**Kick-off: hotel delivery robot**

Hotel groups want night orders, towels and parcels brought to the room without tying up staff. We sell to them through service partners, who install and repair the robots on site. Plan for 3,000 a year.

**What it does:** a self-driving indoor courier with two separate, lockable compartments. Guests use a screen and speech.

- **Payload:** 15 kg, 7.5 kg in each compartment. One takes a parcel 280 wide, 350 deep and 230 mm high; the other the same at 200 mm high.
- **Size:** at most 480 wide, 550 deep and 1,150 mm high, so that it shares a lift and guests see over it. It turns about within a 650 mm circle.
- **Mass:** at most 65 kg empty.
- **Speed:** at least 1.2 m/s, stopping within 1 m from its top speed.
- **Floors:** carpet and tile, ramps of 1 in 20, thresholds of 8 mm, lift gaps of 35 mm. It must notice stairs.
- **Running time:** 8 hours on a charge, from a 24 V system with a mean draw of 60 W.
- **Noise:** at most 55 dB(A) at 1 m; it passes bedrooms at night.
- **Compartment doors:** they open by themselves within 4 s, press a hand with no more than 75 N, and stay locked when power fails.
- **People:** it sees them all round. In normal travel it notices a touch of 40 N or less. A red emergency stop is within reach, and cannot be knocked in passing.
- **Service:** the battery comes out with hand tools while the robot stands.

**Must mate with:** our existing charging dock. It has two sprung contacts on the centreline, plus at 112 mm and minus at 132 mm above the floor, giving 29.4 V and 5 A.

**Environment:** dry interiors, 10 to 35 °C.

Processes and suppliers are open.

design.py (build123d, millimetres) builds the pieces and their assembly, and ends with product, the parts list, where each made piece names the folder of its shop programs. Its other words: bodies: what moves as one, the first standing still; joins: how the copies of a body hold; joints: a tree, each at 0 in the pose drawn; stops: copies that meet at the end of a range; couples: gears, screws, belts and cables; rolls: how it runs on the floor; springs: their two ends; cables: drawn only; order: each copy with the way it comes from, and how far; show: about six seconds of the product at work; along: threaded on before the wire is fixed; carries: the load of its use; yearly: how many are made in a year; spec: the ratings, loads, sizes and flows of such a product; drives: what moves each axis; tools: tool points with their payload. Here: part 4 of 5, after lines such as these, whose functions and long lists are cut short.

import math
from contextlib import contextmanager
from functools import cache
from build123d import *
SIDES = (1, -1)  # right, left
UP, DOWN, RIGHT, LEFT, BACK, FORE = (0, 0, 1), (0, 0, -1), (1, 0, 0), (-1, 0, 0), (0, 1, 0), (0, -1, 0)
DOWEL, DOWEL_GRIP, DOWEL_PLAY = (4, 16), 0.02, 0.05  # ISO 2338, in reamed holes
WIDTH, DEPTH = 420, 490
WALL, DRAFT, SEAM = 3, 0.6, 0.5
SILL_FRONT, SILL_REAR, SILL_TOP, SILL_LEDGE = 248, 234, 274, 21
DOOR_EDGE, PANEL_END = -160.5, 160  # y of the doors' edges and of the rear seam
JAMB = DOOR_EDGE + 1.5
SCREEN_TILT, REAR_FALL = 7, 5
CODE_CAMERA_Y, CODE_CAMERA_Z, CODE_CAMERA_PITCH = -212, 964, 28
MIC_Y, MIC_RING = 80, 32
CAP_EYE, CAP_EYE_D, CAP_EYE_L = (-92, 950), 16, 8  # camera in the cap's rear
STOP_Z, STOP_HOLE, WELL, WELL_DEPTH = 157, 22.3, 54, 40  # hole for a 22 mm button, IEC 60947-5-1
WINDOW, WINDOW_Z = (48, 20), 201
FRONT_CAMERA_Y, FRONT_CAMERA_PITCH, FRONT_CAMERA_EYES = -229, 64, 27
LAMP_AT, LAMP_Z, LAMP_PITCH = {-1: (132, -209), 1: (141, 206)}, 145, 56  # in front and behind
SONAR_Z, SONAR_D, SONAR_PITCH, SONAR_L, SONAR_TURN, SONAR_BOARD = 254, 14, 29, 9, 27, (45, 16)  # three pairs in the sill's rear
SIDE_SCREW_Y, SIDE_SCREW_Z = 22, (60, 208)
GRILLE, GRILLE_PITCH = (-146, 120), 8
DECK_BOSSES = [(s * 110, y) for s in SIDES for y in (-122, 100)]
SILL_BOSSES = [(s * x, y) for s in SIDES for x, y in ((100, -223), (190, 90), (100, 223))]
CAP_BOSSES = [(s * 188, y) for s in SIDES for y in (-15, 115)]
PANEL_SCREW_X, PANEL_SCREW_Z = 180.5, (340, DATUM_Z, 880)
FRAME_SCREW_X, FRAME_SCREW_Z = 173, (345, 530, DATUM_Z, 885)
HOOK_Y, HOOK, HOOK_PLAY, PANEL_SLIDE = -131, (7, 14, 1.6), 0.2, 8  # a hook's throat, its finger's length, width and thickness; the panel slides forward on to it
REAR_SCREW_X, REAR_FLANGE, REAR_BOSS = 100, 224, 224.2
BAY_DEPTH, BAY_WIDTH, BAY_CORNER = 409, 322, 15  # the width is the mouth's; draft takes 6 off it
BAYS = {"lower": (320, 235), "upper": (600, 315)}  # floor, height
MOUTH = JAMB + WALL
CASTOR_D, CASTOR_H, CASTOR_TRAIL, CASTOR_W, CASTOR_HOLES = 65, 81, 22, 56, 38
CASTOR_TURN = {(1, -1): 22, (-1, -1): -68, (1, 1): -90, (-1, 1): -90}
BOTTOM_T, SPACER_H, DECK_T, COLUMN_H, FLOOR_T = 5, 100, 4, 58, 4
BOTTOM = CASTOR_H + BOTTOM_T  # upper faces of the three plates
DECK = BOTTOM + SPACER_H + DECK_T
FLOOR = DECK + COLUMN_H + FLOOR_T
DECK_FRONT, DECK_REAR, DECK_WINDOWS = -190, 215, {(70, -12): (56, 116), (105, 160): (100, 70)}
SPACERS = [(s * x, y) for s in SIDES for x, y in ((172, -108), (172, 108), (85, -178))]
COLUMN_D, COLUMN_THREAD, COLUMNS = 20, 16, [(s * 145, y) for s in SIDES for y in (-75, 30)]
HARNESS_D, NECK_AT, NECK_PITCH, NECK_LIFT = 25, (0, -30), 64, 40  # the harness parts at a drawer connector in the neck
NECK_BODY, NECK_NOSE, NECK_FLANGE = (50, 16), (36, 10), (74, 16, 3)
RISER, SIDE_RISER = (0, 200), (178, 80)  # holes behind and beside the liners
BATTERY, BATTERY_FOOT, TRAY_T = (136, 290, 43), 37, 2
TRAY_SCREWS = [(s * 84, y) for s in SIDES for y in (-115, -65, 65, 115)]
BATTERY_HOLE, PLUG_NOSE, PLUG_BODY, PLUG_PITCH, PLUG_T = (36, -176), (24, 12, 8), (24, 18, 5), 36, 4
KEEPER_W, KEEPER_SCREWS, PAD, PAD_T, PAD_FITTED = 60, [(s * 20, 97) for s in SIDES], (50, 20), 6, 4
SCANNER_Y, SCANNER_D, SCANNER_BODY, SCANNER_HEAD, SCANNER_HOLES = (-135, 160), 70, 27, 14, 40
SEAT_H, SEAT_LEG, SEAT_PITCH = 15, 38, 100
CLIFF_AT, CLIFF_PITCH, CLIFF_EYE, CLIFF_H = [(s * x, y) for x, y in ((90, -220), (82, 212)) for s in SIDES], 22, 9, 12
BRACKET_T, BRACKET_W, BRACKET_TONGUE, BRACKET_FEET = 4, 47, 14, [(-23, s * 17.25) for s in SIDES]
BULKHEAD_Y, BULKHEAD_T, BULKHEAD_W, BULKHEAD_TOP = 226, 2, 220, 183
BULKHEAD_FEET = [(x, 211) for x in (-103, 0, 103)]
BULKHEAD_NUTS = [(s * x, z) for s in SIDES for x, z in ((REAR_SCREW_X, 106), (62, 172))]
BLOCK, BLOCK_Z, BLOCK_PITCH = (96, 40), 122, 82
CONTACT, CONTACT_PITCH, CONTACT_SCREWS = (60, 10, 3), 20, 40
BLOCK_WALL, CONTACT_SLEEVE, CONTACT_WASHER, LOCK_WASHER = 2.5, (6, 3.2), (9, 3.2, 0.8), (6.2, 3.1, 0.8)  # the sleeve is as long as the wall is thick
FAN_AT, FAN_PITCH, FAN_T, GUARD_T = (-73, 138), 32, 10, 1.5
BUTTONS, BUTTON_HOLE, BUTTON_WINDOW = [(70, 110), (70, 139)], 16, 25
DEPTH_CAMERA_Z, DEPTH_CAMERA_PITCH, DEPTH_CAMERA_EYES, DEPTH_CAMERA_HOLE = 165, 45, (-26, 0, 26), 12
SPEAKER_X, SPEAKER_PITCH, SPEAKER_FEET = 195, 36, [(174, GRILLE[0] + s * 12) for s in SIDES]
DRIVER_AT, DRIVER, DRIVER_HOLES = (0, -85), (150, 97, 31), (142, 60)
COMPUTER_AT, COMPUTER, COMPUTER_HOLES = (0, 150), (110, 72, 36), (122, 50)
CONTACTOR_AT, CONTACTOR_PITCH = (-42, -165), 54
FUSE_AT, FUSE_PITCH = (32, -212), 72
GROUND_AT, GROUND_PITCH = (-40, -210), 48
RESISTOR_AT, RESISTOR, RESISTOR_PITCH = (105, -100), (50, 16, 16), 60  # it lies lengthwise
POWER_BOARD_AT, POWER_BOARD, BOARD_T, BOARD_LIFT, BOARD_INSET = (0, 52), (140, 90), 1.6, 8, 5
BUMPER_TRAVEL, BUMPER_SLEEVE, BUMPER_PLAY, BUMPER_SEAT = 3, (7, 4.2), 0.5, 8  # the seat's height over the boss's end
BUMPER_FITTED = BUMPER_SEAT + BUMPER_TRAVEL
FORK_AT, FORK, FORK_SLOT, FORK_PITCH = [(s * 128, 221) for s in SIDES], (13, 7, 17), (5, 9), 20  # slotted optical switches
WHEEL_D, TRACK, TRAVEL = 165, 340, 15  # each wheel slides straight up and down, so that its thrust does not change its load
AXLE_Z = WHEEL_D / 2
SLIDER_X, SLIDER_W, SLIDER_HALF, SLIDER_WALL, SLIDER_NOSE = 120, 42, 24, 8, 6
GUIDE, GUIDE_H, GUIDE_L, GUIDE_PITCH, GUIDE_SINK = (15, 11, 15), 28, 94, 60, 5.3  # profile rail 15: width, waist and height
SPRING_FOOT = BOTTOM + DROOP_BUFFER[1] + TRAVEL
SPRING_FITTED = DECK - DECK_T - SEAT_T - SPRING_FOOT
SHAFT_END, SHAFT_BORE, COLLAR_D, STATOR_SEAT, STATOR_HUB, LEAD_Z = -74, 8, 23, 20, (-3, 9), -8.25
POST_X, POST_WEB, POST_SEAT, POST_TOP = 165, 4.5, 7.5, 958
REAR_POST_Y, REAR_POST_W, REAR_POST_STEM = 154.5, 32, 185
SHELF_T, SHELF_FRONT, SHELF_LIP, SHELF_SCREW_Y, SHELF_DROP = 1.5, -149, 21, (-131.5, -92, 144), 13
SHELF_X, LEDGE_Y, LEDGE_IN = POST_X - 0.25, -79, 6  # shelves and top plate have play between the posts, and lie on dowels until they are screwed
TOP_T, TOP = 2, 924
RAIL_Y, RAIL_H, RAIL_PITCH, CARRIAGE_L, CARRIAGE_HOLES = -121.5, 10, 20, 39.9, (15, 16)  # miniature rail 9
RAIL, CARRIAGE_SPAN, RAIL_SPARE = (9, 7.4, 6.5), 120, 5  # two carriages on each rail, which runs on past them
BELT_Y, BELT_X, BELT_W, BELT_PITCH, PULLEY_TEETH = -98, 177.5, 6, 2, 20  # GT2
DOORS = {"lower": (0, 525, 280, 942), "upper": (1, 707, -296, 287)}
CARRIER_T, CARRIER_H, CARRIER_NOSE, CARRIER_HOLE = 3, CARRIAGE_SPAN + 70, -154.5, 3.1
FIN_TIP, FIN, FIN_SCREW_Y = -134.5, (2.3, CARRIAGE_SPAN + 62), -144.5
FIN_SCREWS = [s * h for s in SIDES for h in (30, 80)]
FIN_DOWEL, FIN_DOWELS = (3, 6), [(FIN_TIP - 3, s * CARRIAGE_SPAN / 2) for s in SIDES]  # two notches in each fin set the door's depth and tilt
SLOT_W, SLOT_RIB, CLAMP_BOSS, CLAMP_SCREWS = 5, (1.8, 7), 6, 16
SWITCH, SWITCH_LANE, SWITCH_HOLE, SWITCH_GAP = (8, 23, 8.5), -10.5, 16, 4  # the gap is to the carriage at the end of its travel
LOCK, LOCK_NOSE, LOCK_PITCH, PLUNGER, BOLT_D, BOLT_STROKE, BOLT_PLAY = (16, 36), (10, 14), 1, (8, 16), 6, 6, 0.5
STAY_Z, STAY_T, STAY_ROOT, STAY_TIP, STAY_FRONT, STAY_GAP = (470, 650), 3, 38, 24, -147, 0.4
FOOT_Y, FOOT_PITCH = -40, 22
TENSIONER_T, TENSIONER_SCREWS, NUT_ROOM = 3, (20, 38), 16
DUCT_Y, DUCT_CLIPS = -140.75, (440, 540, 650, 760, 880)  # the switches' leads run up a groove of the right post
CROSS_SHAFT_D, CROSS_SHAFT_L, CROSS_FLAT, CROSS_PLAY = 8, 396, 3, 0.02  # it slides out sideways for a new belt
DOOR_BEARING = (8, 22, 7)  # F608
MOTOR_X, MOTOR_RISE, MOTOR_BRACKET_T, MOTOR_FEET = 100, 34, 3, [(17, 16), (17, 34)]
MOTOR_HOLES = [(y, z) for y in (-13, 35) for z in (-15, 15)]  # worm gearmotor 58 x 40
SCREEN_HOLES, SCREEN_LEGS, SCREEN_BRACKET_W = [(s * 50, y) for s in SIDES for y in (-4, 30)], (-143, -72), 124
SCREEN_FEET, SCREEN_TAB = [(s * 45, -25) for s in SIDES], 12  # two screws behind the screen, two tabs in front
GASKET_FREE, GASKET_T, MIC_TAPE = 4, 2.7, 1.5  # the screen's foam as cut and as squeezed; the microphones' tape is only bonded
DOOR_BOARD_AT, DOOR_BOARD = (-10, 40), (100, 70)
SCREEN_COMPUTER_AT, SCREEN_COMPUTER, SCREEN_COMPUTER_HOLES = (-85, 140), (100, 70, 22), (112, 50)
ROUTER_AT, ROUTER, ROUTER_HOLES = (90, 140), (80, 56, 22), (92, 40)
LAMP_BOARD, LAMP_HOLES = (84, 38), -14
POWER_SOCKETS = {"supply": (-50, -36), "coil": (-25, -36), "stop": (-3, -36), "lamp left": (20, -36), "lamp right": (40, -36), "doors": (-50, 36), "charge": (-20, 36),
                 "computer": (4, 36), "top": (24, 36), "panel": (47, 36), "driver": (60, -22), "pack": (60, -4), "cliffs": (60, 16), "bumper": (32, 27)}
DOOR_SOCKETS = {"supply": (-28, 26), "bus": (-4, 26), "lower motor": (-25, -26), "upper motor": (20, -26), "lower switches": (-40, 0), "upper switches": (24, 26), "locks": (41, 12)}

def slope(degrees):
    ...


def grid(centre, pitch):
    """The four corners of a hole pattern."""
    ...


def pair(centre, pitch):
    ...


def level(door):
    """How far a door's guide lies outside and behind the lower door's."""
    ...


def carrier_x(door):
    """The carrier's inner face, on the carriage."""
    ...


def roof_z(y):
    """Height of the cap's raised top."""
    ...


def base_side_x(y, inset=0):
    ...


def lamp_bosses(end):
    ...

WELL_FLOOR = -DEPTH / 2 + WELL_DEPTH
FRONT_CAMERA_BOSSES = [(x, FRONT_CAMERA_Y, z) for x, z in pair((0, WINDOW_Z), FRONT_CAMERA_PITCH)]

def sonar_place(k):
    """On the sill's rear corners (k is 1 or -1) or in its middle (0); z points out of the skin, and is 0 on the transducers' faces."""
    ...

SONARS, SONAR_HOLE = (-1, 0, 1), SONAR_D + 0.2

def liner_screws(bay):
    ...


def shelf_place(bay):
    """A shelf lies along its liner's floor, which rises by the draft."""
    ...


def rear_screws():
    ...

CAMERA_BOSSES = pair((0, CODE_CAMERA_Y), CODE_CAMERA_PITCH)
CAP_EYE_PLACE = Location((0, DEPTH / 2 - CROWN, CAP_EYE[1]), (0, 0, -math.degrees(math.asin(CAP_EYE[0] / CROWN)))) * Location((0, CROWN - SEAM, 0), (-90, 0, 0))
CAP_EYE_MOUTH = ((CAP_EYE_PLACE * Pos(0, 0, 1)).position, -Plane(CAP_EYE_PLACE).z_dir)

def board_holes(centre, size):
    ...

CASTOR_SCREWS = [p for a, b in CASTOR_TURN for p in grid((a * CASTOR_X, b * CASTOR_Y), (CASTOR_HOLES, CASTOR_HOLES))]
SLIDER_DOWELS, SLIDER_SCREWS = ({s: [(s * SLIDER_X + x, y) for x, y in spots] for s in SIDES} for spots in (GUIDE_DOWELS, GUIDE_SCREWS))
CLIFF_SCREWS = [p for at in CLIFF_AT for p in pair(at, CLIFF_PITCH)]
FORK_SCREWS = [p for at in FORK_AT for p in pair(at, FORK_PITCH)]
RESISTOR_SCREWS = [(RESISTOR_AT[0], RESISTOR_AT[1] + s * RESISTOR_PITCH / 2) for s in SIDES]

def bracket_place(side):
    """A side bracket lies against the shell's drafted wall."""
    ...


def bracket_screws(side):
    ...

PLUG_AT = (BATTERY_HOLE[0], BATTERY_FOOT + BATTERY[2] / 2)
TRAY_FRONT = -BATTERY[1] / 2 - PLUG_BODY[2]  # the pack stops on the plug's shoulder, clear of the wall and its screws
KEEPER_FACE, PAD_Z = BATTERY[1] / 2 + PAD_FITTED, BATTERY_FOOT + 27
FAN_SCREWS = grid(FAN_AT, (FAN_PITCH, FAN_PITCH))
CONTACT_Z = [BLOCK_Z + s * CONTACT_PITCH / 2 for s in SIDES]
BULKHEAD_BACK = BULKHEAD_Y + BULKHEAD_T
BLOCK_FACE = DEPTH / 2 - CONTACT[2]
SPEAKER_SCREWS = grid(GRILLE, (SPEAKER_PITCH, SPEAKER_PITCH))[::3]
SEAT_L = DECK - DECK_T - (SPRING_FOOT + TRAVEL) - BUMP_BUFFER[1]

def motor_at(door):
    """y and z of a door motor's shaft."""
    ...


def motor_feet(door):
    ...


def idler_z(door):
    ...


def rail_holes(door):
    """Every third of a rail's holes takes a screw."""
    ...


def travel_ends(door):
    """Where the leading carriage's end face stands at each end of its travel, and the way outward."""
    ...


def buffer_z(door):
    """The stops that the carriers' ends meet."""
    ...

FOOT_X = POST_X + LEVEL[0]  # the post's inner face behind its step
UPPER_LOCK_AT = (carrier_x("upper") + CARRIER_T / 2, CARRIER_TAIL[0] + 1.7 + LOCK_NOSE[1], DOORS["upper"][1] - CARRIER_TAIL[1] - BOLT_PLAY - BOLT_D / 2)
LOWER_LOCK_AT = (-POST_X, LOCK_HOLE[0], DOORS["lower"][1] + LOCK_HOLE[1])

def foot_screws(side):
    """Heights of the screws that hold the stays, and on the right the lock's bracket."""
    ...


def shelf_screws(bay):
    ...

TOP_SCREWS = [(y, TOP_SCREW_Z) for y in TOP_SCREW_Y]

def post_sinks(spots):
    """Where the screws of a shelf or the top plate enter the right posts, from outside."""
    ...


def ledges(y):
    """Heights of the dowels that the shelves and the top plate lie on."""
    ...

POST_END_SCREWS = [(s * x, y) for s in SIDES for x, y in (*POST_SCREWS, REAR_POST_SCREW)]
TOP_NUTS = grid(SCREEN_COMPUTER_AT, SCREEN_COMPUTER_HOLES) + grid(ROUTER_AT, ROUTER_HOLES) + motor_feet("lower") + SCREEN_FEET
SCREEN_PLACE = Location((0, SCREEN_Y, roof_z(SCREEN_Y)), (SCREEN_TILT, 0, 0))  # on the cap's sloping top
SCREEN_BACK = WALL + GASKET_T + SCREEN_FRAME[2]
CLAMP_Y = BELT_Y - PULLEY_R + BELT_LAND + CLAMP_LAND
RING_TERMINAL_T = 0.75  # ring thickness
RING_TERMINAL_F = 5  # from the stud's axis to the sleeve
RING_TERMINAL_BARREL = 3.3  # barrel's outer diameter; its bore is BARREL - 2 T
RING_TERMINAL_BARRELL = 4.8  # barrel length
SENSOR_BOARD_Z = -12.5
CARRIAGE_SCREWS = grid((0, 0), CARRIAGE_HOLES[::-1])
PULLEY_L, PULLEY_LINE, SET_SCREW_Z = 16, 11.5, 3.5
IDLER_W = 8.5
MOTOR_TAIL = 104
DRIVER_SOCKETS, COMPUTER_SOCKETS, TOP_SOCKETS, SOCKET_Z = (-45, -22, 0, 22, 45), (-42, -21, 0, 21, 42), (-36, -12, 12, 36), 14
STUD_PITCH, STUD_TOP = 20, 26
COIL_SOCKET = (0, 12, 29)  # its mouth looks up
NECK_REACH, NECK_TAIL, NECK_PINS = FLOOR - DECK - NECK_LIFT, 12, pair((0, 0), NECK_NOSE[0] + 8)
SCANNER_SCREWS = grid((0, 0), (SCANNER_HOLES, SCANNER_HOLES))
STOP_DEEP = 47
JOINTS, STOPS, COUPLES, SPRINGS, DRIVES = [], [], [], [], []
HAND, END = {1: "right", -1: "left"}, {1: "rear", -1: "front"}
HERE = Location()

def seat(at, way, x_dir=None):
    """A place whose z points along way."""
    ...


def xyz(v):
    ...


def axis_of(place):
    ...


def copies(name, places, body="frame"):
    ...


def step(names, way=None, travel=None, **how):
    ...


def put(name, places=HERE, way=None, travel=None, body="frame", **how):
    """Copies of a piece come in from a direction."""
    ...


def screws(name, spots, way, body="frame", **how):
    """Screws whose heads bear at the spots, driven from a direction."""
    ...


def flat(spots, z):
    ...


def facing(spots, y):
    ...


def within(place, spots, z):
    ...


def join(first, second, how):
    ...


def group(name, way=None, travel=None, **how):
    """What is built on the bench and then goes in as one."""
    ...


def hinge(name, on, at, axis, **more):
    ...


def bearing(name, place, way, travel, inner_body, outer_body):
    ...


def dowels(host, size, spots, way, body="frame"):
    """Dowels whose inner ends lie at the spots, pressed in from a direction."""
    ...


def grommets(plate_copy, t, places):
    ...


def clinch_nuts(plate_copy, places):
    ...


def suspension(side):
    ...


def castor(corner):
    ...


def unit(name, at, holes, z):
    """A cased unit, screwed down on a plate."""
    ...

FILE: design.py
def rear_bulkhead():
    wall = put("Bulkhead")
    clinch_nuts(wall, [seat(p, FORE) for p in facing(BULKHEAD_NUTS + KEEPER_SCREWS, BULKHEAD_Y)])
    with group("charging contacts", BACK, 20):
        put("Contact block")
        put("Charging contact", [seat((0, BLOCK_FACE, z), BACK, RIGHT) for z in CONTACT_Z], BACK, 10)
        spots = grid((0, BLOCK_Z), (CONTACT_SCREWS, CONTACT_PITCH))
        screws("Countersunk screw M3x12", facing(spots, BLOCK_FACE + CONTACT[2]), BACK)
        # Each screw draws metal on metal: bar, sleeve, washer, on the left the lead's terminal, and a spring washer; the plastic only lies between bar and washer
        stack = dict.fromkeys(spots, BLOCK_FACE)
        for name, t in (("Contact sleeve", BLOCK_WALL), ("Contact washer", CONTACT_WASHER[2]), ("Ring terminal", RING_TERMINAL_T), ("Spring washer M3", LOCK_WASHER[2]), ("Nut M3", 0)):
            taken = [spot for spot in spots if spot[0] < 0 or name != "Ring terminal"]
            places = [seat((x, stack[x, z], z), FORE, RIGHT) for x, z in taken]
            for place in places:
                step(copies(name, place) + (copies("Terminal sleeve", place) if name == "Ring terminal" else []), FORE, 15)
            stack.update({spot: stack[spot] - t for spot in taken})
    screws("Tapping screw 2.9x9.5", facing(pair((0, BLOCK_Z), BLOCK_PITCH), BULKHEAD_Y), FORE)
    put("Depth camera", seat((0, BULKHEAD_BACK, DEPTH_CAMERA_Z), BACK, RIGHT), BACK, 20)
    screws("Button screw M3x6", facing(pair((0, DEPTH_CAMERA_Z), DEPTH_CAMERA_PITCH), BULKHEAD_Y), FORE)
    put("Fan", seat((FAN_AT[0], BULKHEAD_Y, FAN_AT[1]), FORE, RIGHT), FORE, 20)
    put("Fan guard", seat((FAN_AT[0], BULKHEAD_Y - FAN_T, FAN_AT[1]), FORE, RIGHT), FORE, 20)
    screws("Button screw M3x16", facing(FAN_SCREWS, BULKHEAD_Y - FAN_T - GUARD_T), FORE)
    put("Nut M3", [seat(p, BACK) for p in facing(FAN_SCREWS, BULKHEAD_BACK)], BACK, 6)
    buttons = [seat(p, BACK, RIGHT) for p in facing(BUTTONS, BULKHEAD_BACK)]
    put("Push button", buttons[0], BACK, 30)  # power
    put("Release button", buttons[1], BACK, 30)  # it springs back: the wheels are free only while it is held
    put("Button nut", buttons, FORE, 25)


def scanner(y, z, t):
    place = Pos(0, y, z)
    step(copies("Scanner base", place) + copies("Scanner head", place), UP, 10)
    screws("Button screw M3x8" if t > 2 else "Button screw M3x6", within(place, SCANNER_SCREWS, -t), DOWN)


def deck(sliders):
    grommets(put("Deck plate"), DECK_T, Pos(*NECK_AT, DECK))
    put("Column", [Pos(p) for p in flat(COLUMNS, DECK)], UP, 10)
    screws("Button screw M8x16", flat(COLUMNS, DECK - DECK_T), DOWN)
    for side in SIDES:
        under = seat((side * SLIDER_X, 0, DECK - DECK_T), DOWN)
        put("Spring seat", under, DOWN, 10)
        screws("Button screw M6x12", [(side * SLIDER_X, 0, DECK)], UP)
        STOPS.append({"joint": f"{HAND[side]} slider", "at": TRAVEL, "between": sliders[side] + put("Bump buffer", under * Pos(0, 0, SEAT_L), DOWN, 12)})
        put("Side bracket", bracket_place(side), (side, 0, 0), 35)
        screws("Button screw M4x8", flat(bracket_screws(side), DECK + BRACKET_T), UP)
    put("Neck standoff", [Pos(p) for p in flat(pair(NECK_AT, NECK_PITCH), DECK)], UP, 10)
    put("Neck plug", Pos(*NECK_AT, DECK + NECK_LIFT), UP, 20)
    screws("Button screw M3x8", flat(pair(NECK_AT, NECK_PITCH), DECK + NECK_LIFT + NECK_FLANGE[2]), UP)
    with group("front scanner", path=[[0, 0, -30], [0, -100, 0]]):
        put("Scanner seat", Pos(0, SCANNER_Y[0], DECK - DECK_T))
        scanner(SCANNER_Y[0], DECK + SEAT_H, 2)
    screws("Button screw M4x6", flat(pair((0, SCANNER_Y[0]), SEAT_PITCH), DECK - DECK_T - 2), DOWN)
    scanner(SCANNER_Y[1], DECK, DECK_T)


def base():
    grommets(put("Bottom plate"), BOTTOM_T, Pos(*BATTERY_HOLE, BOTTOM))
    with group("battery tray", DOWN, 20):
        put("Battery tray")
        put("Battery plug", seat((PLUG_AT[0], TRAY_FRONT, PLUG_AT[1]), FORE, RIGHT), FORE, 15)
        screws("Button screw M3x6", facing(pair(PLUG_AT, PLUG_PITCH), TRAY_FRONT - PLUG_T), FORE)
    screws("Button screw M5x8", flat(TRAY_SCREWS, CASTOR_H - TRAY_T), DOWN)
    sliders = {side: suspension(side) for side in SIDES}
    for corner in CASTOR_TURN:
        castor(corner)
    screws("Button screw M5x16", flat(CASTOR_SCREWS, BOTTOM), UP)
    unit("Servo driver", DRIVER_AT, grid(DRIVER_AT, DRIVER_HOLES), BOTTOM)
    unit("Navigation computer", COMPUTER_AT, grid(COMPUTER_AT, COMPUTER_HOLES), BOTTOM)
    for name, at, pitch in (("Contactor", CONTACTOR_AT, CONTACTOR_PITCH), ("Fuse holder", FUSE_AT, FUSE_PITCH), ("Ground block", GROUND_AT, GROUND_PITCH)):
        unit(name, at, pair(at, pitch), BOTTOM)
    put("Brake resistor", Location((*RESISTOR_AT, BOTTOM), (0, 0, 90)), UP, 60)
    screws("Button screw M4x6", flat(RESISTOR_SCREWS, BOTTOM + 2), UP)
    put("Cliff sensor", [Pos(p) for p in flat(CLIFF_AT, BOTTOM)], UP, 20)
    put("Bumper switch", [Pos(p) for p in flat(FORK_AT, BOTTOM)], UP, 20)
    screws("Button screw M3x6", flat(CLIFF_SCREWS + FORK_SCREWS, BOTTOM + 2), UP)
    put("Board standoff", [Pos(p) for p in flat(board_holes(POWER_BOARD_AT, POWER_BOARD), BOTTOM)], UP, 10)
    put("Power board", Pos(*POWER_BOARD_AT, BOTTOM + BOARD_LIFT), UP, 40)
    screws("Button screw M3x6", flat(board_holes(POWER_BOARD_AT, POWER_BOARD), BOTTOM + BOARD_LIFT + BOARD_T), UP)
    with group("speaker", UP, 70):
        put("Speaker bracket")
        put("Speaker", seat((SPEAKER_X, *GRILLE), LEFT, BACK), LEFT, 20)
        screws("Button screw M3x8", [(SPEAKER_X - 2, y, z) for y, z in SPEAKER_SCREWS], LEFT)
        put("Nut M3", [seat((SPEAKER_X + 2, y, z), RIGHT) for y, z in SPEAKER_SCREWS], RIGHT, 6)
    with group("bulkhead", UP, 60):
        rear_bulkhead()
    screws("Button screw M4x6", flat(SPEAKER_FEET + BULKHEAD_FEET, BOTTOM + BULKHEAD_T), UP)
    put("Spacer", [Pos(p) for p in flat(SPACERS, BOTTOM)], UP, 60)
    screws("Button screw M6x16", flat(SPACERS, CASTOR_H), DOWN)
    for side in SIDES:
        x = side * SLIDER_X
        SPRINGS.append({"copy": put("Spring", Pos(x, 0, SPRING_FOOT), UP, 50)[0], "from": [f"{HAND[side]} slider", [x, 0, SPRING_FOOT]], "to": ["frame", [x, 0, SPRING_FOOT + SPRING_FITTED]]})
    with group("deck", UP, 150):
        deck(sliders)
    screws("Button screw M6x12", flat(SPACERS + SLIDER_SCREWS[1] + SLIDER_SCREWS[-1], DECK), UP)
    put("Deck cover", HERE, UP, 70)
    screws("Button screw M4x8", flat(DECK_BOSSES, DECK + WALL), UP)


def pulley(place, body, way, travel, name="Pulley"):
    wheel = put(name, place, way, travel, body)
    grub = place * seat((CROSS_FLAT + 5, 0, SET_SCREW_Z), RIGHT)
    put("Set screw", grub, axis_of(grub), 8, body)
    return wheel


def door_drive(door):
    """Worm gearmotor, short belt and cross shaft; the shaft turns a pulley at each post."""
    (dx, dy), shaft_z, (motor_y, motor_z) = level(door), DOORS[door][3], motor_at(door)
    y, cross, rotor, lane = BELT_Y + dy, f"{door} cross shaft", f"{door} motor shaft", MOTOR_X + MOTOR_BRACKET_T + 1
    with group(cross, RIGHT, CROSS_SHAFT_L):
        put("Cross shaft", Pos(0, y, shaft_z), body=cross)
        middle = pulley(seat((lane, y, shaft_z), RIGHT, UP), cross, RIGHT, CROSS_SHAFT_L / 2)
    ends = {}
    for side in SIDES:
        out, face = (side, 0, 0), POST_X + POST_WEB + dx
        outer = bearing("Bearing F608", seat((side * (face + 1.5 - DOOR_BEARING[2]), y, shaft_z), out), out, 40, cross, "frame")
        join(outer, [f"{HAND[side].title()} post-1"], "press")
        put("Shaft spacer", seat((side * (face + 1.5), y, shaft_z), out), out, 30, cross)
        ends[side] = pulley(seat((side * (BELT_X + dx + PULLEY_LINE), y, shaft_z), (-side, 0, 0), UP), cross, out, 30)
    motor = seat((MOTOR_X, motor_y, motor_z), RIGHT, FORE)
    with group(f"{door} motor", UP, 70):
        put("Motor bracket", Pos(MOTOR_X, motor_y, motor_z - MOTOR_RISE))
        case, output = step(copies("Door motor", motor) + copies("Door motor shaft", motor, rotor), LEFT, 20)
        screws("Button screw M4x8", [(MOTOR_X + MOTOR_BRACKET_T, motor_y + u, motor_z + v) for u, v in MOTOR_HOLES], RIGHT)
        first = pulley(motor * Pos(0, 0, lane - MOTOR_X), rotor, RIGHT, 15, "Clutch pulley")
    screws("Button screw M4x8", flat(motor_feet(door), motor_z - MOTOR_RISE + MOTOR_BRACKET_T), UP)
    # The endless belt is hung on the shaft as that goes in, and only laid on its pulleys here
    belt = put("Motor belt", seat((lane + PULLEY_LINE, y, shaft_z), RIGHT, (0, motor_y - y, motor_z - shaft_z)), in_place="wound")
    hinge(cross, "frame", (0, y, shaft_z), RIGHT)
    hinge(rotor, "frame", motor.position, RIGHT)
    COUPLES.append({"follows": rotor, "drive": cross, "between": first + middle, "belt": belt[0]})
    # The door board's current limit sets the force, and the clutch lets a hand push an unlocked door back with 80 N. There is no brake: the worm locks itself
    DRIVES.append({"joint": f"{door} door", "by": [case, output], "rated": 40, "peak": 40, "speed": 107, "brake": True})
    return ends


def door_guide(door, side, drive_pulley):
    """Rail, buffers, switches, idler, carrier and belt on one post."""
    (dx, dy), (_, z, travel, shaft_z), out = level(door), DOORS[door], (side, 0, 0)
    body, idler, x, y, way = f"{door} door", f"{door} {HAND[side]} idler", side * (POST_X + POST_SEAT + dx), RAIL_Y + dy, math.copysign(1, travel)
    blocks = [seat((x, y, z + s * way * CARRIAGE_SPAN / 2), out, UP) for s in (-1, 1)]
    _, *carriages = step(copies(f"{door.title()} rail", seat((x, y, z + travel / 2), out, UP)) + copies("Carriage", blocks, body), out, 15)
    screws("Cap screw M3x8", [(x + side * 3, y, h) for h in rail_holes(door)], out, aside={name: [0, 0, way * RAIL_PITCH] for name in carriages})
    buffers = put("Door buffer", [seat((x, y, h), out) for h in buffer_z(door)], out, 10)
    if side > 0:
        for end, beyond in travel_ends(door):
            switch = seat((x, y + SWITCH_LANE, end + beyond * SWITCH_GAP), out, (0, 0, beyond))
            put("End switch", switch, out, 12)
            screws("Cap screw M3x10", within(switch, [(SWITCH_HOLE, 0)], SWITCH[2] - 3.5), out)
    slider = seat((side * (POST_X + POST_WEB + dx), BELT_Y + dy, idler_z(door)), out, (0, 0, -way))
    axle = slider * Pos(0, 0, TENSIONER_T + 1)
    with group(idler, out, 25):
        put("Tensioner", slider)
        put("Washer M5", slider * Pos(0, 0, TENSIONER_T), out, 5)
        wheel = step(copies("Idler wheel", axle, idler) + copies("Idler race", axle), out, 12)[:1]
        screws("Button screw M5x16", within(axle, [(0, 0)], IDLER_W), out)
        put("Thin nut", slider * Rot(180, 0, 0), (-side, 0, 0), 6)
    screws("Button screw M4x8", within(slider, [(d, 0) for d in TENSIONER_SCREWS], TENSIONER_T), out)
    plate_place = seat((side * carrier_x(door), 0, z), out, BACK)
    belt = put("Door belt", seat((side * (BELT_X + dx), BELT_Y + dy, shaft_z), out, (0, 0, -way)), in_place="wound")
    clamp = put("Belt clamp", plate_place * Pos(CLAMP_Y + dy, 0), out, 25, body)  # slipped on to the slack belt, with both carriers level
    with group(f"{door} {HAND[side]} carrier", out, 25):
        carrier_copy = put(f"{door.title()} carrier", plate_place, body=body)
        dowels(carrier_copy, FIN_DOWEL, within(plate_place, FIN_DOWELS, 0), out, body)
    put("Washer M3", [seat(p, out) for place in blocks for p in within(place, CARRIAGE_SCREWS, RAIL_H + CARRIER_T)], out, 5, body)
    screws("Button screw M3x6", [p for place in blocks for p in within(place, CARRIAGE_SCREWS, RAIL_H + CARRIER_T + 0.5)], out, body)
    screws("Tapping screw 2.9x9.5", within(plate_place, [(CLAMP_Y + dy, s * CLAMP_SCREWS / 2) for s in SIDES], CARRIER_T), out, body)
    hinge(idler, "frame", axle.position, RIGHT)
    COUPLES.append({"follows": idler, "drive": f"{door} cross shaft", "between": wheel + drive_pulley, "belt": belt[0]})
    if side > 0:
        STOPS.extend({"joint": body, "at": at, "between": carrier_copy + [buffer]} for at, buffer in zip((0, travel), buffers))
        COUPLES.append({"follows": f"{door} cross shaft", "drive": body, "ratio": -360 / (PULLEY_TEETH * BELT_PITCH), "between": drive_pulley + clamp, "belt": belt[0]})


def lock(door, at, way):
    """A solenoid whose spring throws the bolt along way, so that the door stays locked without power. It is held drawn while the door moves."""
    name, place, back = f"{door} lock", seat(at, way), -Vector(way)
    parts = step(copies("Lock body", place) + copies("Lock bolt", place, name), back, LOCK_NOSE[1] + BOLT_STROKE + 2)
    JOINTS.append({"name": name, "type": "slide", "on": "frame", "moves": name, "at": xyz(at), "axis": xyz(back), "range": [0, BOLT_STROKE]})
    STOPS.extend({"joint": name, "at": end, "between": parts} for end in (0, BOLT_STROKE))
    DRIVES.append({"joint": name, "by": parts, "rated": 3, "peak": 3, "speed": 100})


def locks_and_stays():
    put("Lock bracket", Pos(0, 0, UPPER_LOCK_AT[2]), BACK, 20)
    for side in SIDES:
        put("Panel stay", [Location((0, 0, z), (0, 90 - 90 * side, 0)) for z in STAY_Z], BACK, 130)
        inward = (-side, 0, 0)  # their screws are driven from inside the bays, before the liners go in
        put("Button screw M4x8", [seat((side * (FOOT_X - STAY_T), FOOT_Y, z), inward) for z in foot_screws(side)], path=[[-side * 40, 0, 0], [0, -DEPTH / 2, 0]])
    lock("upper", UPPER_LOCK_AT, FORE)
    lock("lower", LOWER_LOCK_AT, LEFT)


def flange_nuts(plate_copy, spots, t):
    for side in SIDES:
        clinch_nuts(plate_copy, [seat((side * (SHELF_X - t), y, z), (-side, 0, 0)) for y, z in spots])


def post_screws(spots):
    for side in SIDES:
        screws("Countersunk screw M4x12", [(side * x, y, z) for x, y, z in post_sinks(spots)], (side, 0, 0))


def cabinet_frame():
    put("Floor plate")
    put("Neck socket", Pos(*NECK_AT, FLOOR), UP, 25)
    screws("Button screw M3x6", flat(pair(NECK_AT, NECK_PITCH), FLOOR + NECK_FLANGE[2]), UP)
    for side in SIDES:
        for name, place, y in ((f"{HAND[side].title()} post", HERE, LEDGE_Y), ("Rear post", Location((side * POST_X, REAR_POST_Y, 0), (0, 0, 90 - 90 * side)), REAR_POST_Y)):
            with group(f"{END[math.copysign(1, y)]} {HAND[side]} post", UP, 10):
                dowels(put(name, place), DOWEL, [(side * (POST_X + LEDGE_IN), y, z) for z in ledges(y)], (-side, 0, 0))
    screws("Button screw M5x12", flat(POST_END_SCREWS, FLOOR - FLOOR_T), DOWN)
    with group("sill", UP, POST_TOP - SILL_REAR + 5):
        sill = put("Sill")
        for k in SONARS:
            join(put("Sonar", sonar_place(k), -Vector(axis_of(sonar_place(k))), 25), sill, "glue")
    screws("Tapping screw 3.5x13", flat(SILL_BOSSES, FLOOR - FLOOR_T), DOWN)
    pulleys = {"upper": door_drive("upper")}
    for bay in BAYS:
        place = shelf_place(bay)
        with group(f"{bay} shelf", Plane(place).y_dir, DEPTH):
            shelf = put("Shelf", place)
            clinch_nuts(shelf, [place * seat(p, FORE) for p in facing(pair((0, -SHELF_DROP), 2 * REAR_SCREW_X), REAR_FLANGE - SHELF_T)])
            flange_nuts(shelf, shelf_screws(bay), SHELF_T)
            grommets(shelf, SHELF_T, place * Pos(*RISER))
        post_screws(shelf_screws(bay))
    with group("top plate", UP, 60):
        top = put("Top plate")
        clinch_nuts(top, [seat(p, FORE) for p in facing(pair((0, TOP - SHELF_DROP), 2 * REAR_SCREW_X), REAR_BOSS - TOP_T)])
        clinch_nuts(top, [seat(p, DOWN) for p in flat(TOP_NUTS, TOP - TOP_T)])
        flange_nuts(top, TOP_SCREWS, TOP_T)
        join(put("Clinch standoff", [Pos(p) for p in flat(board_holes(DOOR_BOARD_AT, DOOR_BOARD), TOP - TOP_T)], DOWN, 12), top, "press")
        grommets(top, TOP_T, [Pos(p) for p in flat((RISER, SIDE_RISER), TOP)])
        put("Depth camera", seat((0, REAR_BOSS, TOP - SHELF_DROP), BACK, RIGHT), BACK, 20)
        screws("Button screw M3x6", facing(pair((0, TOP - SHELF_DROP), DEPTH_CAMERA_PITCH), REAR_BOSS - TOP_T), FORE)
    post_screws(TOP_SCREWS)
    pulleys["lower"] = door_drive("lower")
    join(put("Cable clip", [seat((POST_X + POST_WEB, DUCT_Y, z), RIGHT, UP) for z in DUCT_CLIPS], RIGHT, 12), ["Right post-1"], "glue")
    for door, (_, z, travel, _) in DOORS.items():
        JOINTS.append({"name": f"{door} door", "type": "slide", "on": "frame", "moves": f"{door} door", "at": [0, RAIL_Y + level(door)[1], z], "axis": list(UP), "range": sorted((0, travel)),
                       "after": {f"{door} lock": BOLT_STROKE}})
        for side in SIDES:
            door_guide(door, side, pulleys[door][side])
    locks_and_stays()
    put("Door board", Pos(*DOOR_BOARD_AT, TOP + BOARD_LIFT), UP, 30)
    screws("Button screw M3x6", flat(board_holes(DOOR_BOARD_AT, DOOR_BOARD), TOP + BOARD_LIFT + BOARD_T), UP)
    unit("Screen computer", SCREEN_COMPUTER_AT, grid(SCREEN_COMPUTER_AT, SCREEN_COMPUTER_HOLES), TOP)
    unit("Router", ROUTER_AT, grid(ROUTER_AT, ROUTER_HOLES), TOP)
    with group("screen", UP, 70):
        screen = put("Screen", SCREEN_PLACE)
        join(put("Screen gasket", SCREEN_PLACE * Pos(0, 0, -WALL - GASKET_T), axis_of(SCREEN_PLACE), 8), screen, "glue")
        put("Screen bracket", HERE, -Vector(axis_of(SCREEN_PLACE)), 10)
        screws("Button screw M3x6", within(SCREEN_PLACE, SCREEN_HOLES, -SCREEN_BACK - 2), -Vector(axis_of(SCREEN_PLACE)))
    screws("Button screw M4x6", flat(SCREEN_FEET, TOP + 2), UP)


MIC_PLACE = Location((0, MIC_Y, roof_z(MIC_Y) - WALL), (-REAR_FALL, 0, 0)) * Pos(0, 0, -MIC_TAPE)


def cabinet_skin():
    with group("bays", FORE, BAY_DEPTH):
        put("Front frame")
        for bay in BAYS:
            put(f"{bay.title()} liner", HERE, BACK, 10)
            screws("Tapping screw 2.9x9.5", facing(liner_screws(bay), MOUTH + WALL), BACK)
    screws("Flange screw M4x10", [(s * FRAME_SCREW_X, JAMB, z) for s in SIDES for z in FRAME_SCREW_Z], FORE)
    for door in DOORS:
        put(f"{door.title()} door", HERE, FORE, 120, f"{door} door")
        outside = carrier_x(door) + CARRIER_T + FIN[0] + (2 * FIN_TIP - CARRIER_NOSE - FIN_SCREW_Y + 3) * slope(DRAFT)
        for side in SIDES:
            screws("Button screw M3x6", [(side * outside, FIN_SCREW_Y, DOORS[door][1] + h) for h in FIN_SCREWS], (side, 0, 0), f"{door} door")
    with group("cap", UP, 90):
        cap = put("Top cap")
        gasket = put("Microphone gasket", MIC_PLACE, DOWN, 80)
        join(gasket, cap + put("Microphone array", MIC_PLACE, DOWN, 80), "glue")
        put("Code camera", Pos(0, CODE_CAMERA_Y, CODE_CAMERA_Z), DOWN, 60)
        screws("Tapping screw 2.9x9.5", flat(CAMERA_BOSSES, CODE_CAMERA_Z - BOARD_T), DOWN)
        join(put("Cap camera", CAP_EYE_PLACE, CAP_EYE_MOUTH[1], 25), cap, "glue")
    for side in SIDES:
        put("Tapping screw 2.9x9.5", [seat((x, y, TOP - TOP_T), DOWN) for x, y in CAP_BOSSES if x * side > 0], path=[[0, 0, -20], [side * 40, 0, 0]])
        put(f"{HAND[side].title()} panel", path=[[0, PANEL_SLIDE, 0], [side * 50, 0, 0]])
        screws("Flange screw M4x10", [(side * PANEL_SCREW_X, PANEL_END - SEAM, z) for z in PANEL_SCREW_Z], BACK)
    put("Rear panel", HERE, BACK, 100)
    screws("Flange screw M4x10", facing(rear_screws(), REAR_BOSS + WALL), BACK)


def lamps(end, shell, strips, place=HERE, body="frame"):
    """Two light strips in a shell, and a lamp board behind each."""
    (x, y), out, inward = LAMP_AT[end], (0, end, 0), (0, -end, 0)
    for lens in strips:
        join(put(lens, place, out, 70, body), shell, "glue")
    put("Lamp board", [place * seat((side * x, y - end * BOARD_T, LAMP_Z - LAMP_HOLES), out, (-end, 0, 0)) for side in SIDES], inward, 30, body)
    screws("Tapping screw 2.9x9.5", [place.position + at + Vector(inward) * BOARD_T for at in lamp_bosses(end)], inward, body)

def bumper():
    """The rear shell slides on four sleeves; its springs press it against the screws' flanges, and a hit brings its bosses on to the bulkhead."""
    place, seats = Pos(0, BUMPER_TRAVEL, 0), facing(BULKHEAD_NUTS, BULKHEAD_BACK)
    with group("rear shell", BACK, 210):
        shell = put("Rear shell", place, body="bumper")
        lamps(1, shell, ("Rear right light strip", "Rear left light strip"), place, "bumper")
        for name, (x, y, z) in zip(put("Bumper spring", [seat(at, BACK) for at in seats], FORE, 15), seats):
            SPRINGS.append({"copy": name, "from": ["frame", [x, y, z]], "to": ["bumper", [x, y + BUMPER_FITTED, z]]})
    put("Bumper sleeve", [seat(at, BACK) for at in seats], BACK, 25)
    heads = screws("Flange screw M4x12", facing(BULKHEAD_NUTS, BULKHEAD_BACK + BUMPER_TRAVEL + WALL), BACK)
    JOINTS.append({"name": "bumper", "type": "slide", "on": "frame", "moves": "bumper", "at": [0, BULKHEAD_BACK, BLOCK_Z], "axis": list(FORE), "range": [0, BUMPER_TRAVEL]})
    STOPS.extend({"joint": "bumper", "at": at, "between": shell + [other]} for at, other in ((0, heads[0]), (BUMPER_TRAVEL, "Bulkhead-1")))


STOP_PLACE = seat((0, WELL_FLOOR, STOP_Z), FORE, RIGHT)


def base_skin():
    with group("front shell", FORE, 320):
        shell = put("Front shell")
        lamps(-1, shell, ("Right light strip", "Left light strip"))
        join(put("Sensor window", HERE, BACK, 70), shell, "glue")
        put("Front depth camera", seat((0, FRONT_CAMERA_Y, WINDOW_Z), FORE, RIGHT), BACK, 50)
        screws("Tapping screw 2.9x9.5", [(x, y + BOARD_T, z) for x, y, z in FRONT_CAMERA_BOSSES], BACK)
        step(copies("Stop body", STOP_PLACE) + copies("Stop head", STOP_PLACE), FORE, 60)
        put("Stop nut", STOP_PLACE, BACK, 15)
        put("Stop contacts", STOP_PLACE, BACK, 10)
    for side in SIDES:
        screws("Countersunk screw M4x8", [(side * base_side_x(SIDE_SCREW_Y), SIDE_SCREW_Y, z) for z in SIDE_SCREW_Z], (side, 0, 0))
    put("Battery", Pos(0, 0, BATTERY_FOOT), BACK, 400)  # drawing it out cuts off everything, before the front shell uncovers the studs
    with group("keeper", BACK, 100):
        join(put("Battery keeper"), put("Battery pad", seat((0, KEEPER_FACE, PAD_Z), FORE, RIGHT), FORE, 10), "glue")
    screws("Button screw M4x6", facing(KEEPER_SCREWS, BULKHEAD_BACK + TRAY_T), BACK)
    bumper()


base()
with group("cabinet", UP, 40):  # built, wired and tried apart from the base
    cabinet_frame()
put("Button screw M8x16", [Pos(p) for p in flat(COLUMNS, FLOOR)], path=[[0, 0, 100], [0, DEPTH, 0]])  # down through the lower shelf's key holes and hatches
cabinet_skin()
base_skin()


# ================================================================ Cables

CABLES, BEND = [], 3.4  # bend radius, in diameters
RED, BLACK, GREY, BLUE = "red rubber", "black rubber", "grey rubber", "#2a5caa rubber"


def cable(d, finish, *corners):
    """A cable along corners (x, y, z), each rounded; a fourth entry names the body that carries a corner."""
    points, bodies = [Vector(*c[:3]) for c in corners], [c[3] if len(c) > 3 else "frame" for c in corners]
    ways = [(b - a).normalized() for a, b in zip(points, points[1:])]
    through = [(bodies[0], points[0], ways[0])]
    for body, at, before, after in zip(bodies[1:], points[1:], ways, ways[1:]):
        back = max(BEND * d * slope(before.get_angle(after) / 2), 0.5)
        through += [(body, at - before * back, before), (body, at + after * back, after)]
    through.append((bodies[-1], points[-1], ways[-1]))
    CABLES.append({"d": d, "finish": finish, "through": [[body, xyz(at), xyz(way)] for body, at, way in through]})


def twin(d, aside, *corners):
    """A red and a black lead, side by side."""
    for finish, s in zip((RED, BLACK), SIDES):
        cable(d, finish, *[(*(Vector(c[:3]) + Vector(aside) * s), *c[3:]) for c in corners])


def drop(spot, lane):
    """From a lane straight down onto a terminal."""
    return (*spot[:2], lane), spot


def rise(spot, lane):
    return drop(spot, lane)[::-1]


def service_loop(x, reach, y, z):
    """A hairpin across the robot; it pays out twice its reach, so that a cover can be drawn off and unplugged at its own end."""
    return (x, y, z), (x + reach, y, z), (x + reach, y + 30, z), (x, y + 30, z)


def stud(at, k, lift=0):
    return at[0] + k * STUD_PITCH, at[1], BOTTOM + STUD_TOP + lift


def power_socket(name, aside=0):
    return POWER_BOARD_AT[0] + POWER_SOCKETS[name][0] + aside, POWER_BOARD_AT[1] + POWER_SOCKETS[name][1], BOTTOM + BOARD_LIFT + BOARD_T + 3


def door_socket(name, aside=(0, 0)):
    return DOOR_BOARD_AT[0] + DOOR_SOCKETS[name][0] + aside[0], DOOR_BOARD_AT[1] + DOOR_SOCKETS[name][1] + aside[1], TOP + BOARD_LIFT + BOARD_T + 3


def computer_socket(k, end=-1):
    return COMPUTER_AT[0] + COMPUTER_SOCKETS[k], COMPUTER_AT[1] + end * (COMPUTER[1] / 2 - 6), BOTTOM + COMPUTER[2] + 3


def plug(at, size, x, end, z, lead):
    """Straight into a socket in a unit's front or rear face, from lead away."""
    y = at[1] + end * (size[1] / 2 + 6)
    return (at[0] + x, y + end * lead, z + SOCKET_Z), (at[0] + x, y, z + SOCKET_Z)


def top_plug(k, end, lead):
    return plug(SCREEN_COMPUTER_AT, SCREEN_COMPUTER, TOP_SOCKETS[k], end, TOP, lead)


def heavy_cables():
    (x, y), face, level_z = BATTERY_HOLE, TRAY_FRONT - 2 * PLUG_T, PLUG_AT[1]
    cable(5, RED, (x + 4, face, level_z), (x + 4, y - 2, level_z), (x + 4, y - 2, 132), *drop(stud(FUSE_AT, 0), 132))
    cable(5, BLACK, (x - 4, face, level_z), (x - 4, y - 2, level_z), (x - 4, y - 2, 131), (-20, -186, 131), *drop(stud(GROUND_AT, -0.5), 131))
    cable(3, BLUE, (x, face, level_z + 4), (x, y + 4, level_z + 4), (x, y + 4, 126), (76, -120, 126), (76, -50, 134), (76, 30, 134), *drop(power_socket("pack"), 134))
    cable(5, RED, stud(FUSE_AT, -1, 2.5), stud(CONTACTOR_AT, 0.5, 2.5))
    cable(5, RED, *rise(stud(CONTACTOR_AT, -0.5), 136), (10, -158, 136), *plug(DRIVER_AT, DRIVER, 10, -1, BOTTOM, 18.5))
    cable(5, BLACK, stud(GROUND_AT, 0.5, 2.5), (-14, -206, 108), *plug(DRIVER_AT, DRIVER, 24, -1, BOTTOM, 32))
    cable(2.5, RED, *rise(stud(FUSE_AT, 1), 142), (-20, -140, 142), (-20, -110, 128), *drop(power_socket("supply", -2), 128))
    cable(2.5, BLACK, *rise(stud(GROUND_AT, 0.5, 5), 142), (-36, -140, 142), (-12, -110, 131), *drop(power_socket("supply", 2), 131))
    for k, z in enumerate(CONTACT_Z):
        x, y, lane = RING_TERMINAL_F + RING_TERMINAL_BARRELL - 1 - CONTACT_SCREWS / 2, BLOCK_FACE - BLOCK_WALL - CONTACT_WASHER[2] - RING_TERMINAL_BARREL / 2, 150 - 6 * k
        cable(3, (BLACK, RED)[k], (x, y, z), (x + 19, y, z), (x + 19, 210, z), (22 * k - 32, 196, lane), (22 * k - 32, 108, lane), *drop(power_socket("charge", -4 * k), lane))


def wheel_leads(side):
    """Three phases and the sensors' lead: a loop from the driver, through the hollow shaft, to the stator's board."""
    body, mouth, hole = f"{HAND[side]} slider", TRACK / 2 + SHAFT_END, TRACK / 2 + LEAD_Z
    for finish, (u, v) in zip((RED, BLACK, BLUE, GREY), ((-1, -1), (1, -1), (-1, 1), (1, 1))):
        u, z, bend = 1.05 * u, AXLE_Z + v, side * (mouth - 15 + v)
        start = Vector(plug(DRIVER_AT, DRIVER, side * (DRIVER_SOCKETS[-1] - u), 1, BOTTOM, 0)[0]) + (0, 0, v)
        cable(2, finish, tuple(start), (start.X, -12 + u, start.Z), (side * (52 - v), u - 4, 124 + v), (bend, u, 124 + v, body), (bend, u, z, body), (side * (mouth + 4), u, z, body),
              (side * (hole + v), u, z, body), (side * (hole + v), u, AXLE_Z - 19, body), (side * (TRACK / 2 + SENSOR_BOARD_Z + 2.2), u * (2 + v), AXLE_Z - 31, body))


def base_cables():
    cable(2.4, GREY, *rise(tuple(Vector(*CONTACTOR_AT, BOTTOM) + COIL_SOCKET), 124), *drop(power_socket("coil"), 124))
    cable(4, BLACK, (0, WELL_FLOOR + STOP_DEEP, STOP_Z), *service_loop(0, 125, -120, STOP_Z), (0, -60, STOP_Z), (14, -30, STOP_Z), *drop(power_socket("stop"), STOP_Z))
    for side in SIDES:
        for end, run in ((-1, ((side * 110, -185, 124), *service_loop(side * 110, -side * 100, -130, 149), (side * 110, -70, 149), (side * 60, -50, 140))),
                         (1, (*service_loop(side * 185, -side * 100, 135, 124)[::-1], (side * 150, 112, 124), (side * 80, 95, 152)))):
            x, y, body = side * LAMP_AT[end][0], LAMP_AT[end][1] + end * 2.5 + BUMPER_TRAVEL * (end > 0), "bumper" if end > 0 else "frame"
            twin(1.6, (0, 0, 0.9), (x, y, LAMP_Z - 1, body), (x, y, 124, body), *run, *drop(power_socket(f"lamp {HAND[side]}", 2.5 * end), run[-1][2]))
    for k, (x, y) in enumerate(CLIFF_AT[:2]):
        lane = 137 - 3 * k
        cable(2.4, GREY, *rise((x, y, BOTTOM + CLIFF_H), 122), (0.75 * x, -185, 122), (0.75 * x, -80, lane), (0.75 * x, 40, lane), *drop(power_socket("cliffs", 1.2 - 2.4 * k), lane))
    for side, (x, y), (u, v) in zip(SIDES, CLIFF_AT[2:], FORK_AT):
        cable(2.4, GREY, *rise((x, y, BOTTOM + CLIFF_H), 108), (x, 104, 108), (side * 60, 104, 115), *drop(power_socket("bumper", side * 1.5), 115))
        cable(2.4, GREY, (u, v - FORK[1] / 2, BOTTOM + 5), (u, 200, BOTTOM + 5), (side * 88, 190, 100), (side * 88, 100, 108), (side * 60, 100, 119), *drop(power_socket("bumper", side * 4.5), 119))
    resistor = plug(DRIVER_AT, DRIVER, DRIVER_SOCKETS[3], 1, BOTTOM, 10)
    twin(2.5, (1.4, 0, 0), *rise((*RESISTOR_AT, BOTTOM + RESISTOR[2]), 122), (resistor[0][0], -60, 122), (*resistor[0][:2], 122), *resistor)
    cable(3.5, BLACK, (0, FRONT_CAMERA_Y + 6, WINDOW_Z), (0, DECK_FRONT - 10, WINDOW_Z), (0, DECK_FRONT - 10, 176), *service_loop(-20, -115, -150, 176), (-20, -90, 176), *drop(computer_socket(0), 176))
    cable(3.5, BLUE, *plug(DRIVER_AT, DRIVER, DRIVER_SOCKETS[2], 1, BOTTOM, 14)[::-1], (0, -16.5, 129), (36, 4, 129), *drop(power_socket("driver"), 129))
    cable(4, BLACK, *rise(power_socket("computer"), 141), *drop(computer_socket(2), 141))
    cable(3.5, BLACK, (0, SCANNER_Y[0], DECK + SEAT_H), (0, SCANNER_Y[0], 168), (-16, -40, 168), *drop(computer_socket(1), 168))
    cable(3.5, BLACK, (0, SCANNER_Y[1], DECK), (0, SCANNER_Y[1], 168), *drop(computer_socket(2, 1), 140))
    cable(3.5, BLACK, (0, BULKHEAD_BACK, DEPTH_CAMERA_Z), (0, 208, DEPTH_CAMERA_Z), *drop(computer_socket(3, 1), DEPTH_CAMERA_Z))
    cable(2.5, GREY, (SPEAKER_X - 14, *GRILLE), (150, *GRILLE), (90, -110, 143), (90, 100, 146), *drop(computer_socket(4), 146))
    fan = (FAN_AT[0] + 20, BULKHEAD_Y - FAN_T / 2, FAN_AT[1] + 8)
    twin(1.2, (0.7, 0.7, 0), fan, (-42, *fan[1:]), (-36, 190, 160), (32, 140, 160), (32, 104, 160), *drop(power_socket("panel", -3), 160))
    (x, z), (_, high), tail = *BUTTONS, BULKHEAD_BACK - 24
    cable(3, GREY, (x, tail, z), (x, 100, z), *drop(power_socket("panel", 3), z))
    brake = plug(DRIVER_AT, DRIVER, DRIVER_SOCKETS[1], 1, BOTTOM, 14)
    twin(2.5, (1.4, 0, 0), (x, tail, high), (x, 70, high), (*brake[0][:2], high - 6), *brake)


def trunk(start, lane, k):
    """One of three cables: from its socket up to the neck's plug; and from the neck's socket back under the lower shelf and up behind the liners."""
    (x, y), (u, v) = (NECK_AT[0] + 5 * k, NECK_AT[1]), (RISER[0] + 4 * k, RISER[1] + (-2 if k else 5))
    return (*rise(start, lane), (x, y + 30, lane), *drop((x, y, DECK + NECK_LIFT - NECK_TAIL), lane)), (*rise((x, y, FLOOR + NECK_TAIL), FLOOR + 30), (u, v, FLOOR + 30), (u, v, TOP - 10))


def switch_tail(door, k):
    (dx, dy), (end, beyond) = level(door), travel_ends(door)[k]
    return POST_X + POST_SEAT + dx + SWITCH[2] / 2, RAIL_Y + dy + SWITCH_LANE, end + beyond * (SWITCH_GAP + SWITCH[1])


def cabinet_cables():
    z = TOP + SOCKET_Z
    for finish, (below, above), end in (
            (BLACK, trunk(power_socket("top"), 146, -1), ((-4, RISER[1] - 2, z + 2), *top_plug(3, 1, 17))),
            (RED, trunk(power_socket("doors"), 163, 0), ((0, RISER[1] + 5, 962), *drop(door_socket("supply"), 962))),
            (BLUE, trunk(computer_socket(3), 168, 1), ((4, RISER[1] - 2, z + 2), *plug(ROUTER_AT, ROUTER, -24, 1, TOP, 24)))):
        cable(4, finish, *below)
        cable(4, finish, *above, *end)
    cable(4, BLUE, *top_plug(2, 1, 33)[::-1], *plug(ROUTER_AT, ROUTER, 0, 1, TOP, 40))
    cable(2.5, BLUE, *top_plug(3, -1, 12)[::-1], (*top_plug(3, -1, 12)[0][:2], 957), *drop(door_socket("bus"), 957))
    cable(4, BLACK, *top_plug(0, -1, 60)[::-1], (-108, -60, z), (-108, -60, roof_z(-60) - SCREEN_BACK))
    mic = (MIC_PLACE * Pos(0, 25, -6)).position
    cable(3, BLACK, *rise(tuple(mic), 970), *service_loop(0, -120, 10, 970)[::-1], (0, -14, 970), (-73, -14, 964), (*top_plug(2, -1, 13)[0][:2], 964), *top_plug(2, -1, 13))
    cable(2.5, BLACK, *rise((0, CODE_CAMERA_Y, CODE_CAMERA_Z - 6), 949), *service_loop(0, 90, -192, 949), (-78, -162, 950), (-90, 40, 952), *top_plug(1, -1, 22))
    high = TOP - SHELF_DROP
    cable(3, BLACK, (-40, REAR_BOSS + 7.5, high), (-56, REAR_BOSS + 7.5, high), (-56, REAR_BOSS + 7.5, z), *top_plug(0, 1, 36))
    for k in SIDES:  # the sonars hang on one bus
        socket, behind = (tuple((sonar_place(k) * Pos(0, 0, -SONAR_L - back)).position) for back in (6, 22))
        cable(3, GREY, socket, (*behind[:2], SONAR_Z + 3), (k * 5, 212, SONAR_Z + 3), tuple((sonar_place(0) * Pos(k * 5, 0, -SONAR_L - 6)).position))
    x, y = RISER[0] + 5, RISER[1] + 5
    cable(3, GREY, tuple((sonar_place(0) * Pos(0, 0, -SONAR_L - 6)).position), (x, y, SONAR_Z + 6), (x, y, 961), (top_plug(1, 1, 24)[0][0], y, 961), *top_plug(1, 1, 24))
    x = MOTOR_X - 16.5
    y, z = motor_at("lower")
    cable(4, GREY, (x, y + MOTOR_TAIL, z), (x, y + MOTOR_TAIL + 28, z), (40, y + MOTOR_TAIL + 28, z + 4), *drop(door_socket("lower motor"), z + 4))
    y, z = motor_at("upper")
    cable(4, GREY, (x, y + MOTOR_TAIL, z), (x, y + MOTOR_TAIL + 26, z), (*SIDE_RISER, z), (*SIDE_RISER, TOP + 20), (56, SIDE_RISER[1], TOP + 20), (44, 44, 956), *drop(door_socket("upper motor"), 956))

    x, y, z = UPPER_LOCK_AT
    u, v = SIDE_RISER[0], SIDE_RISER[1] - 4
    cable(2.4, GREY, (x, y + LOCK[1], z), (x, v - 20, z), (u, v, z + 20), (u, v, TOP + 26), (56, v - 10, TOP + 26), *drop(door_socket("locks", (0, 2.5)), TOP + 26))
    x, y, z = LOWER_LOCK_AT
    u, v = RISER[0] - 5, RISER[1] + 5
    cable(2.4, GREY, (x + LOCK[1], y, z), (u, y, z), (u, v, z), (u, v, 952), (16, 120, 952), *drop(door_socket("locks", (0, -2.5)), 952))
    eye, behind = (tuple((CAP_EYE_PLACE * Pos(0, 0, -CAP_EYE_L - back)).position) for back in (6, 20))
    cable(3, BLUE, eye, behind, *service_loop(-30, -110, 160, 968)[::-1], (40, 160, 968), (*plug(ROUTER_AT, ROUTER, 24, 1, TOP, 24)[0][:2], 962), *plug(ROUTER_AT, ROUTER, 24, 1, TOP, 24))

    def over_the_post(x, y, k, socket):
        lane, side = POST_TOP + 9 + 3 * (k % 2), 150 - 4 * k
        return (x, y, lane), (side, y + 12, lane), (side, 82 - 3 * k, lane), (60, 82 - 3 * k, lane), *drop(socket, lane)

    duct, over_seat, (rear, front) = POST_X + POST_WEB + 2.1, POST_X + POST_SEAT + 2.7, (DUCT_Y + s * 1.25 for s in SIDES)
    x, y, z = switch_tail("lower", 0)
    cable(2.4, GREY, (x, y, z), (x, y, z - 5), (x, y + 13, z - 20), (x, y + 13, z - 38), (over_seat, rear, z - 38), (duct, rear, z - 10), *over_the_post(duct, rear, 0, door_socket("lower switches", (0, -2.5))))
    x, y, z = switch_tail("lower", 1)
    cable(2.4, GREY, (x, y, z), *over_the_post(x, y, 1, door_socket("lower switches", (0, 2.5))))
    x, y, z = switch_tail("upper", 0)
    cable(2.4, GREY, (x, y, z), *over_the_post(x, y, 2, door_socket("upper switches", (-2.5, 0))))
    x, y, z = switch_tail("upper", 1)
    cable(2.4, GREY, (x, y, z), (x, y, z - 14), (x, y - 20, z - 14), (over_seat, front, z - 14), (duct, front, z + 14), *over_the_post(duct, front, 3, door_socket("upper switches", (2.5, 0))))


heavy_cables()
for hand in SIDES:
    wheel_leads(hand)
base_cables()
cabinet_cables()


def made(material, finish, *names):
    return {name: {"folder": name.lower().replace(" ", "_"), "material": material, "finish": finish} for name in names}


def bought(name, material, finish, grams, *threads, **more):
    return {"bought": name, "material": material, "finish": finish, "grams": grams, **({"threads": list(threads)} if threads else {}), **more}


def thread(d, start, end, male=False, pitch=None):
    return {"male": male, "d": d, "pitch": pitch or {3: 0.5, 4: 0.7, 5: 0.8, 6: 1}[d], "from": list(start), "to": list(end)}


def holes(d, spots, z0, z1):
    return [thread(d, (x, y, z0), (x, y, z1)) for x, y in spots]


RUN = 400
HUB_MOTOR = "frameless outer-rotor servo motor 24 V 160 W, 8 N m, magnets N35H, with Hall sensors and encoder"
CASTOR = "twin-wheel castor 65, plate 50 x 50, 50 kg"
DOOR_RAIL = "profile rail and carriage miniature 9, long"
WHEEL_RAIL = f"profile rail and carriage 15, standard, {GUIDE_L} long, 11.4 kN"
IDLER = "timing idler GT2, 20 teeth, 6 mm belt, on ball bearings of bore 5"
DOOR_MOTOR = "worm gear motor 24 V 200 rpm, 0.35 N m, 58 x 40, shaft 8 mm, with Hall encoder"
SCANNER = "laser scanner 360 degrees, USB 5 V 3 W"
STOP = "emergency stop button 22 mm, 32 mm head, twist release, 2 NC"
DOOR_LOCK = "tubular solenoid bolt 24 V 6 W, 16 x 36, nose M10 x 1, bolt 6, stroke 6, thrown by its spring"

PIECES = {
    **made("ABS", "white plastic", "Front shell", "Rear shell", "Sill", "Front frame", "Lower liner", "Upper liner", "Right panel", "Left panel", "Rear panel", "Top cap"),
    **made("PC-ABS", "white plastic", "Upper door", "Lower door"),
    **made("ABS", "#c9ccd0 plastic", "Deck cover"),
    **made("PC", "#fbfdff plastic", "Right light strip", "Left light strip", "Rear right light strip", "Rear left light strip"),
    **made("PC", "#aebfcc plastic", "Sensor window"),
    **made("PC-ABS V0", "black plastic", "Contact block"),
    **made("acetal (POM)", "black plastic", "Belt clamp"),
    **made("rubber NBR", "#55585c rubber", "Tyre"),
    **made("foam", "black foam", "Screen gasket", "Microphone gasket", "Battery pad"),
    **made("mild steel S235", "zinc steel", "Bottom plate", "Motor bracket", "Tensioner", "Lower carrier", "Upper carrier", "Panel stay", "Lock bracket"),
    **made("structural steel S355", "zinc steel", "Deck plate", "Side bracket", "Axle cap"),
    **made("structural steel S355", "white paint", "Floor plate"),
    **made("galvanised steel DX51D", "zinc steel", "Shelf", "Top plate", "Battery tray", "Battery keeper", "Bulkhead", "Scanner seat", "Screen bracket", "Speaker bracket"),
    **made("copper", "nickel", "Charging contact"),
    **made("aluminium 6063-T6", "aluminium", "Right post", "Left post", "Rear post", "Wheel slider"),
    **made("aluminium 6061-T6", "aluminium", "Guide post", "Spring seat"),
    **made("aluminium A380", "aluminium", "Hub drum", "Hub cover"),
    **made("free-cutting steel 11SMnPb30", "zinc steel", "Column"),
    **made("steel C45", "blackened steel", "Hub shaft"),
    **made("stainless steel 303", "stainless steel", "Cross shaft"),
    **made("spring steel", "zinc steel", "Spring", "Bumper spring"),
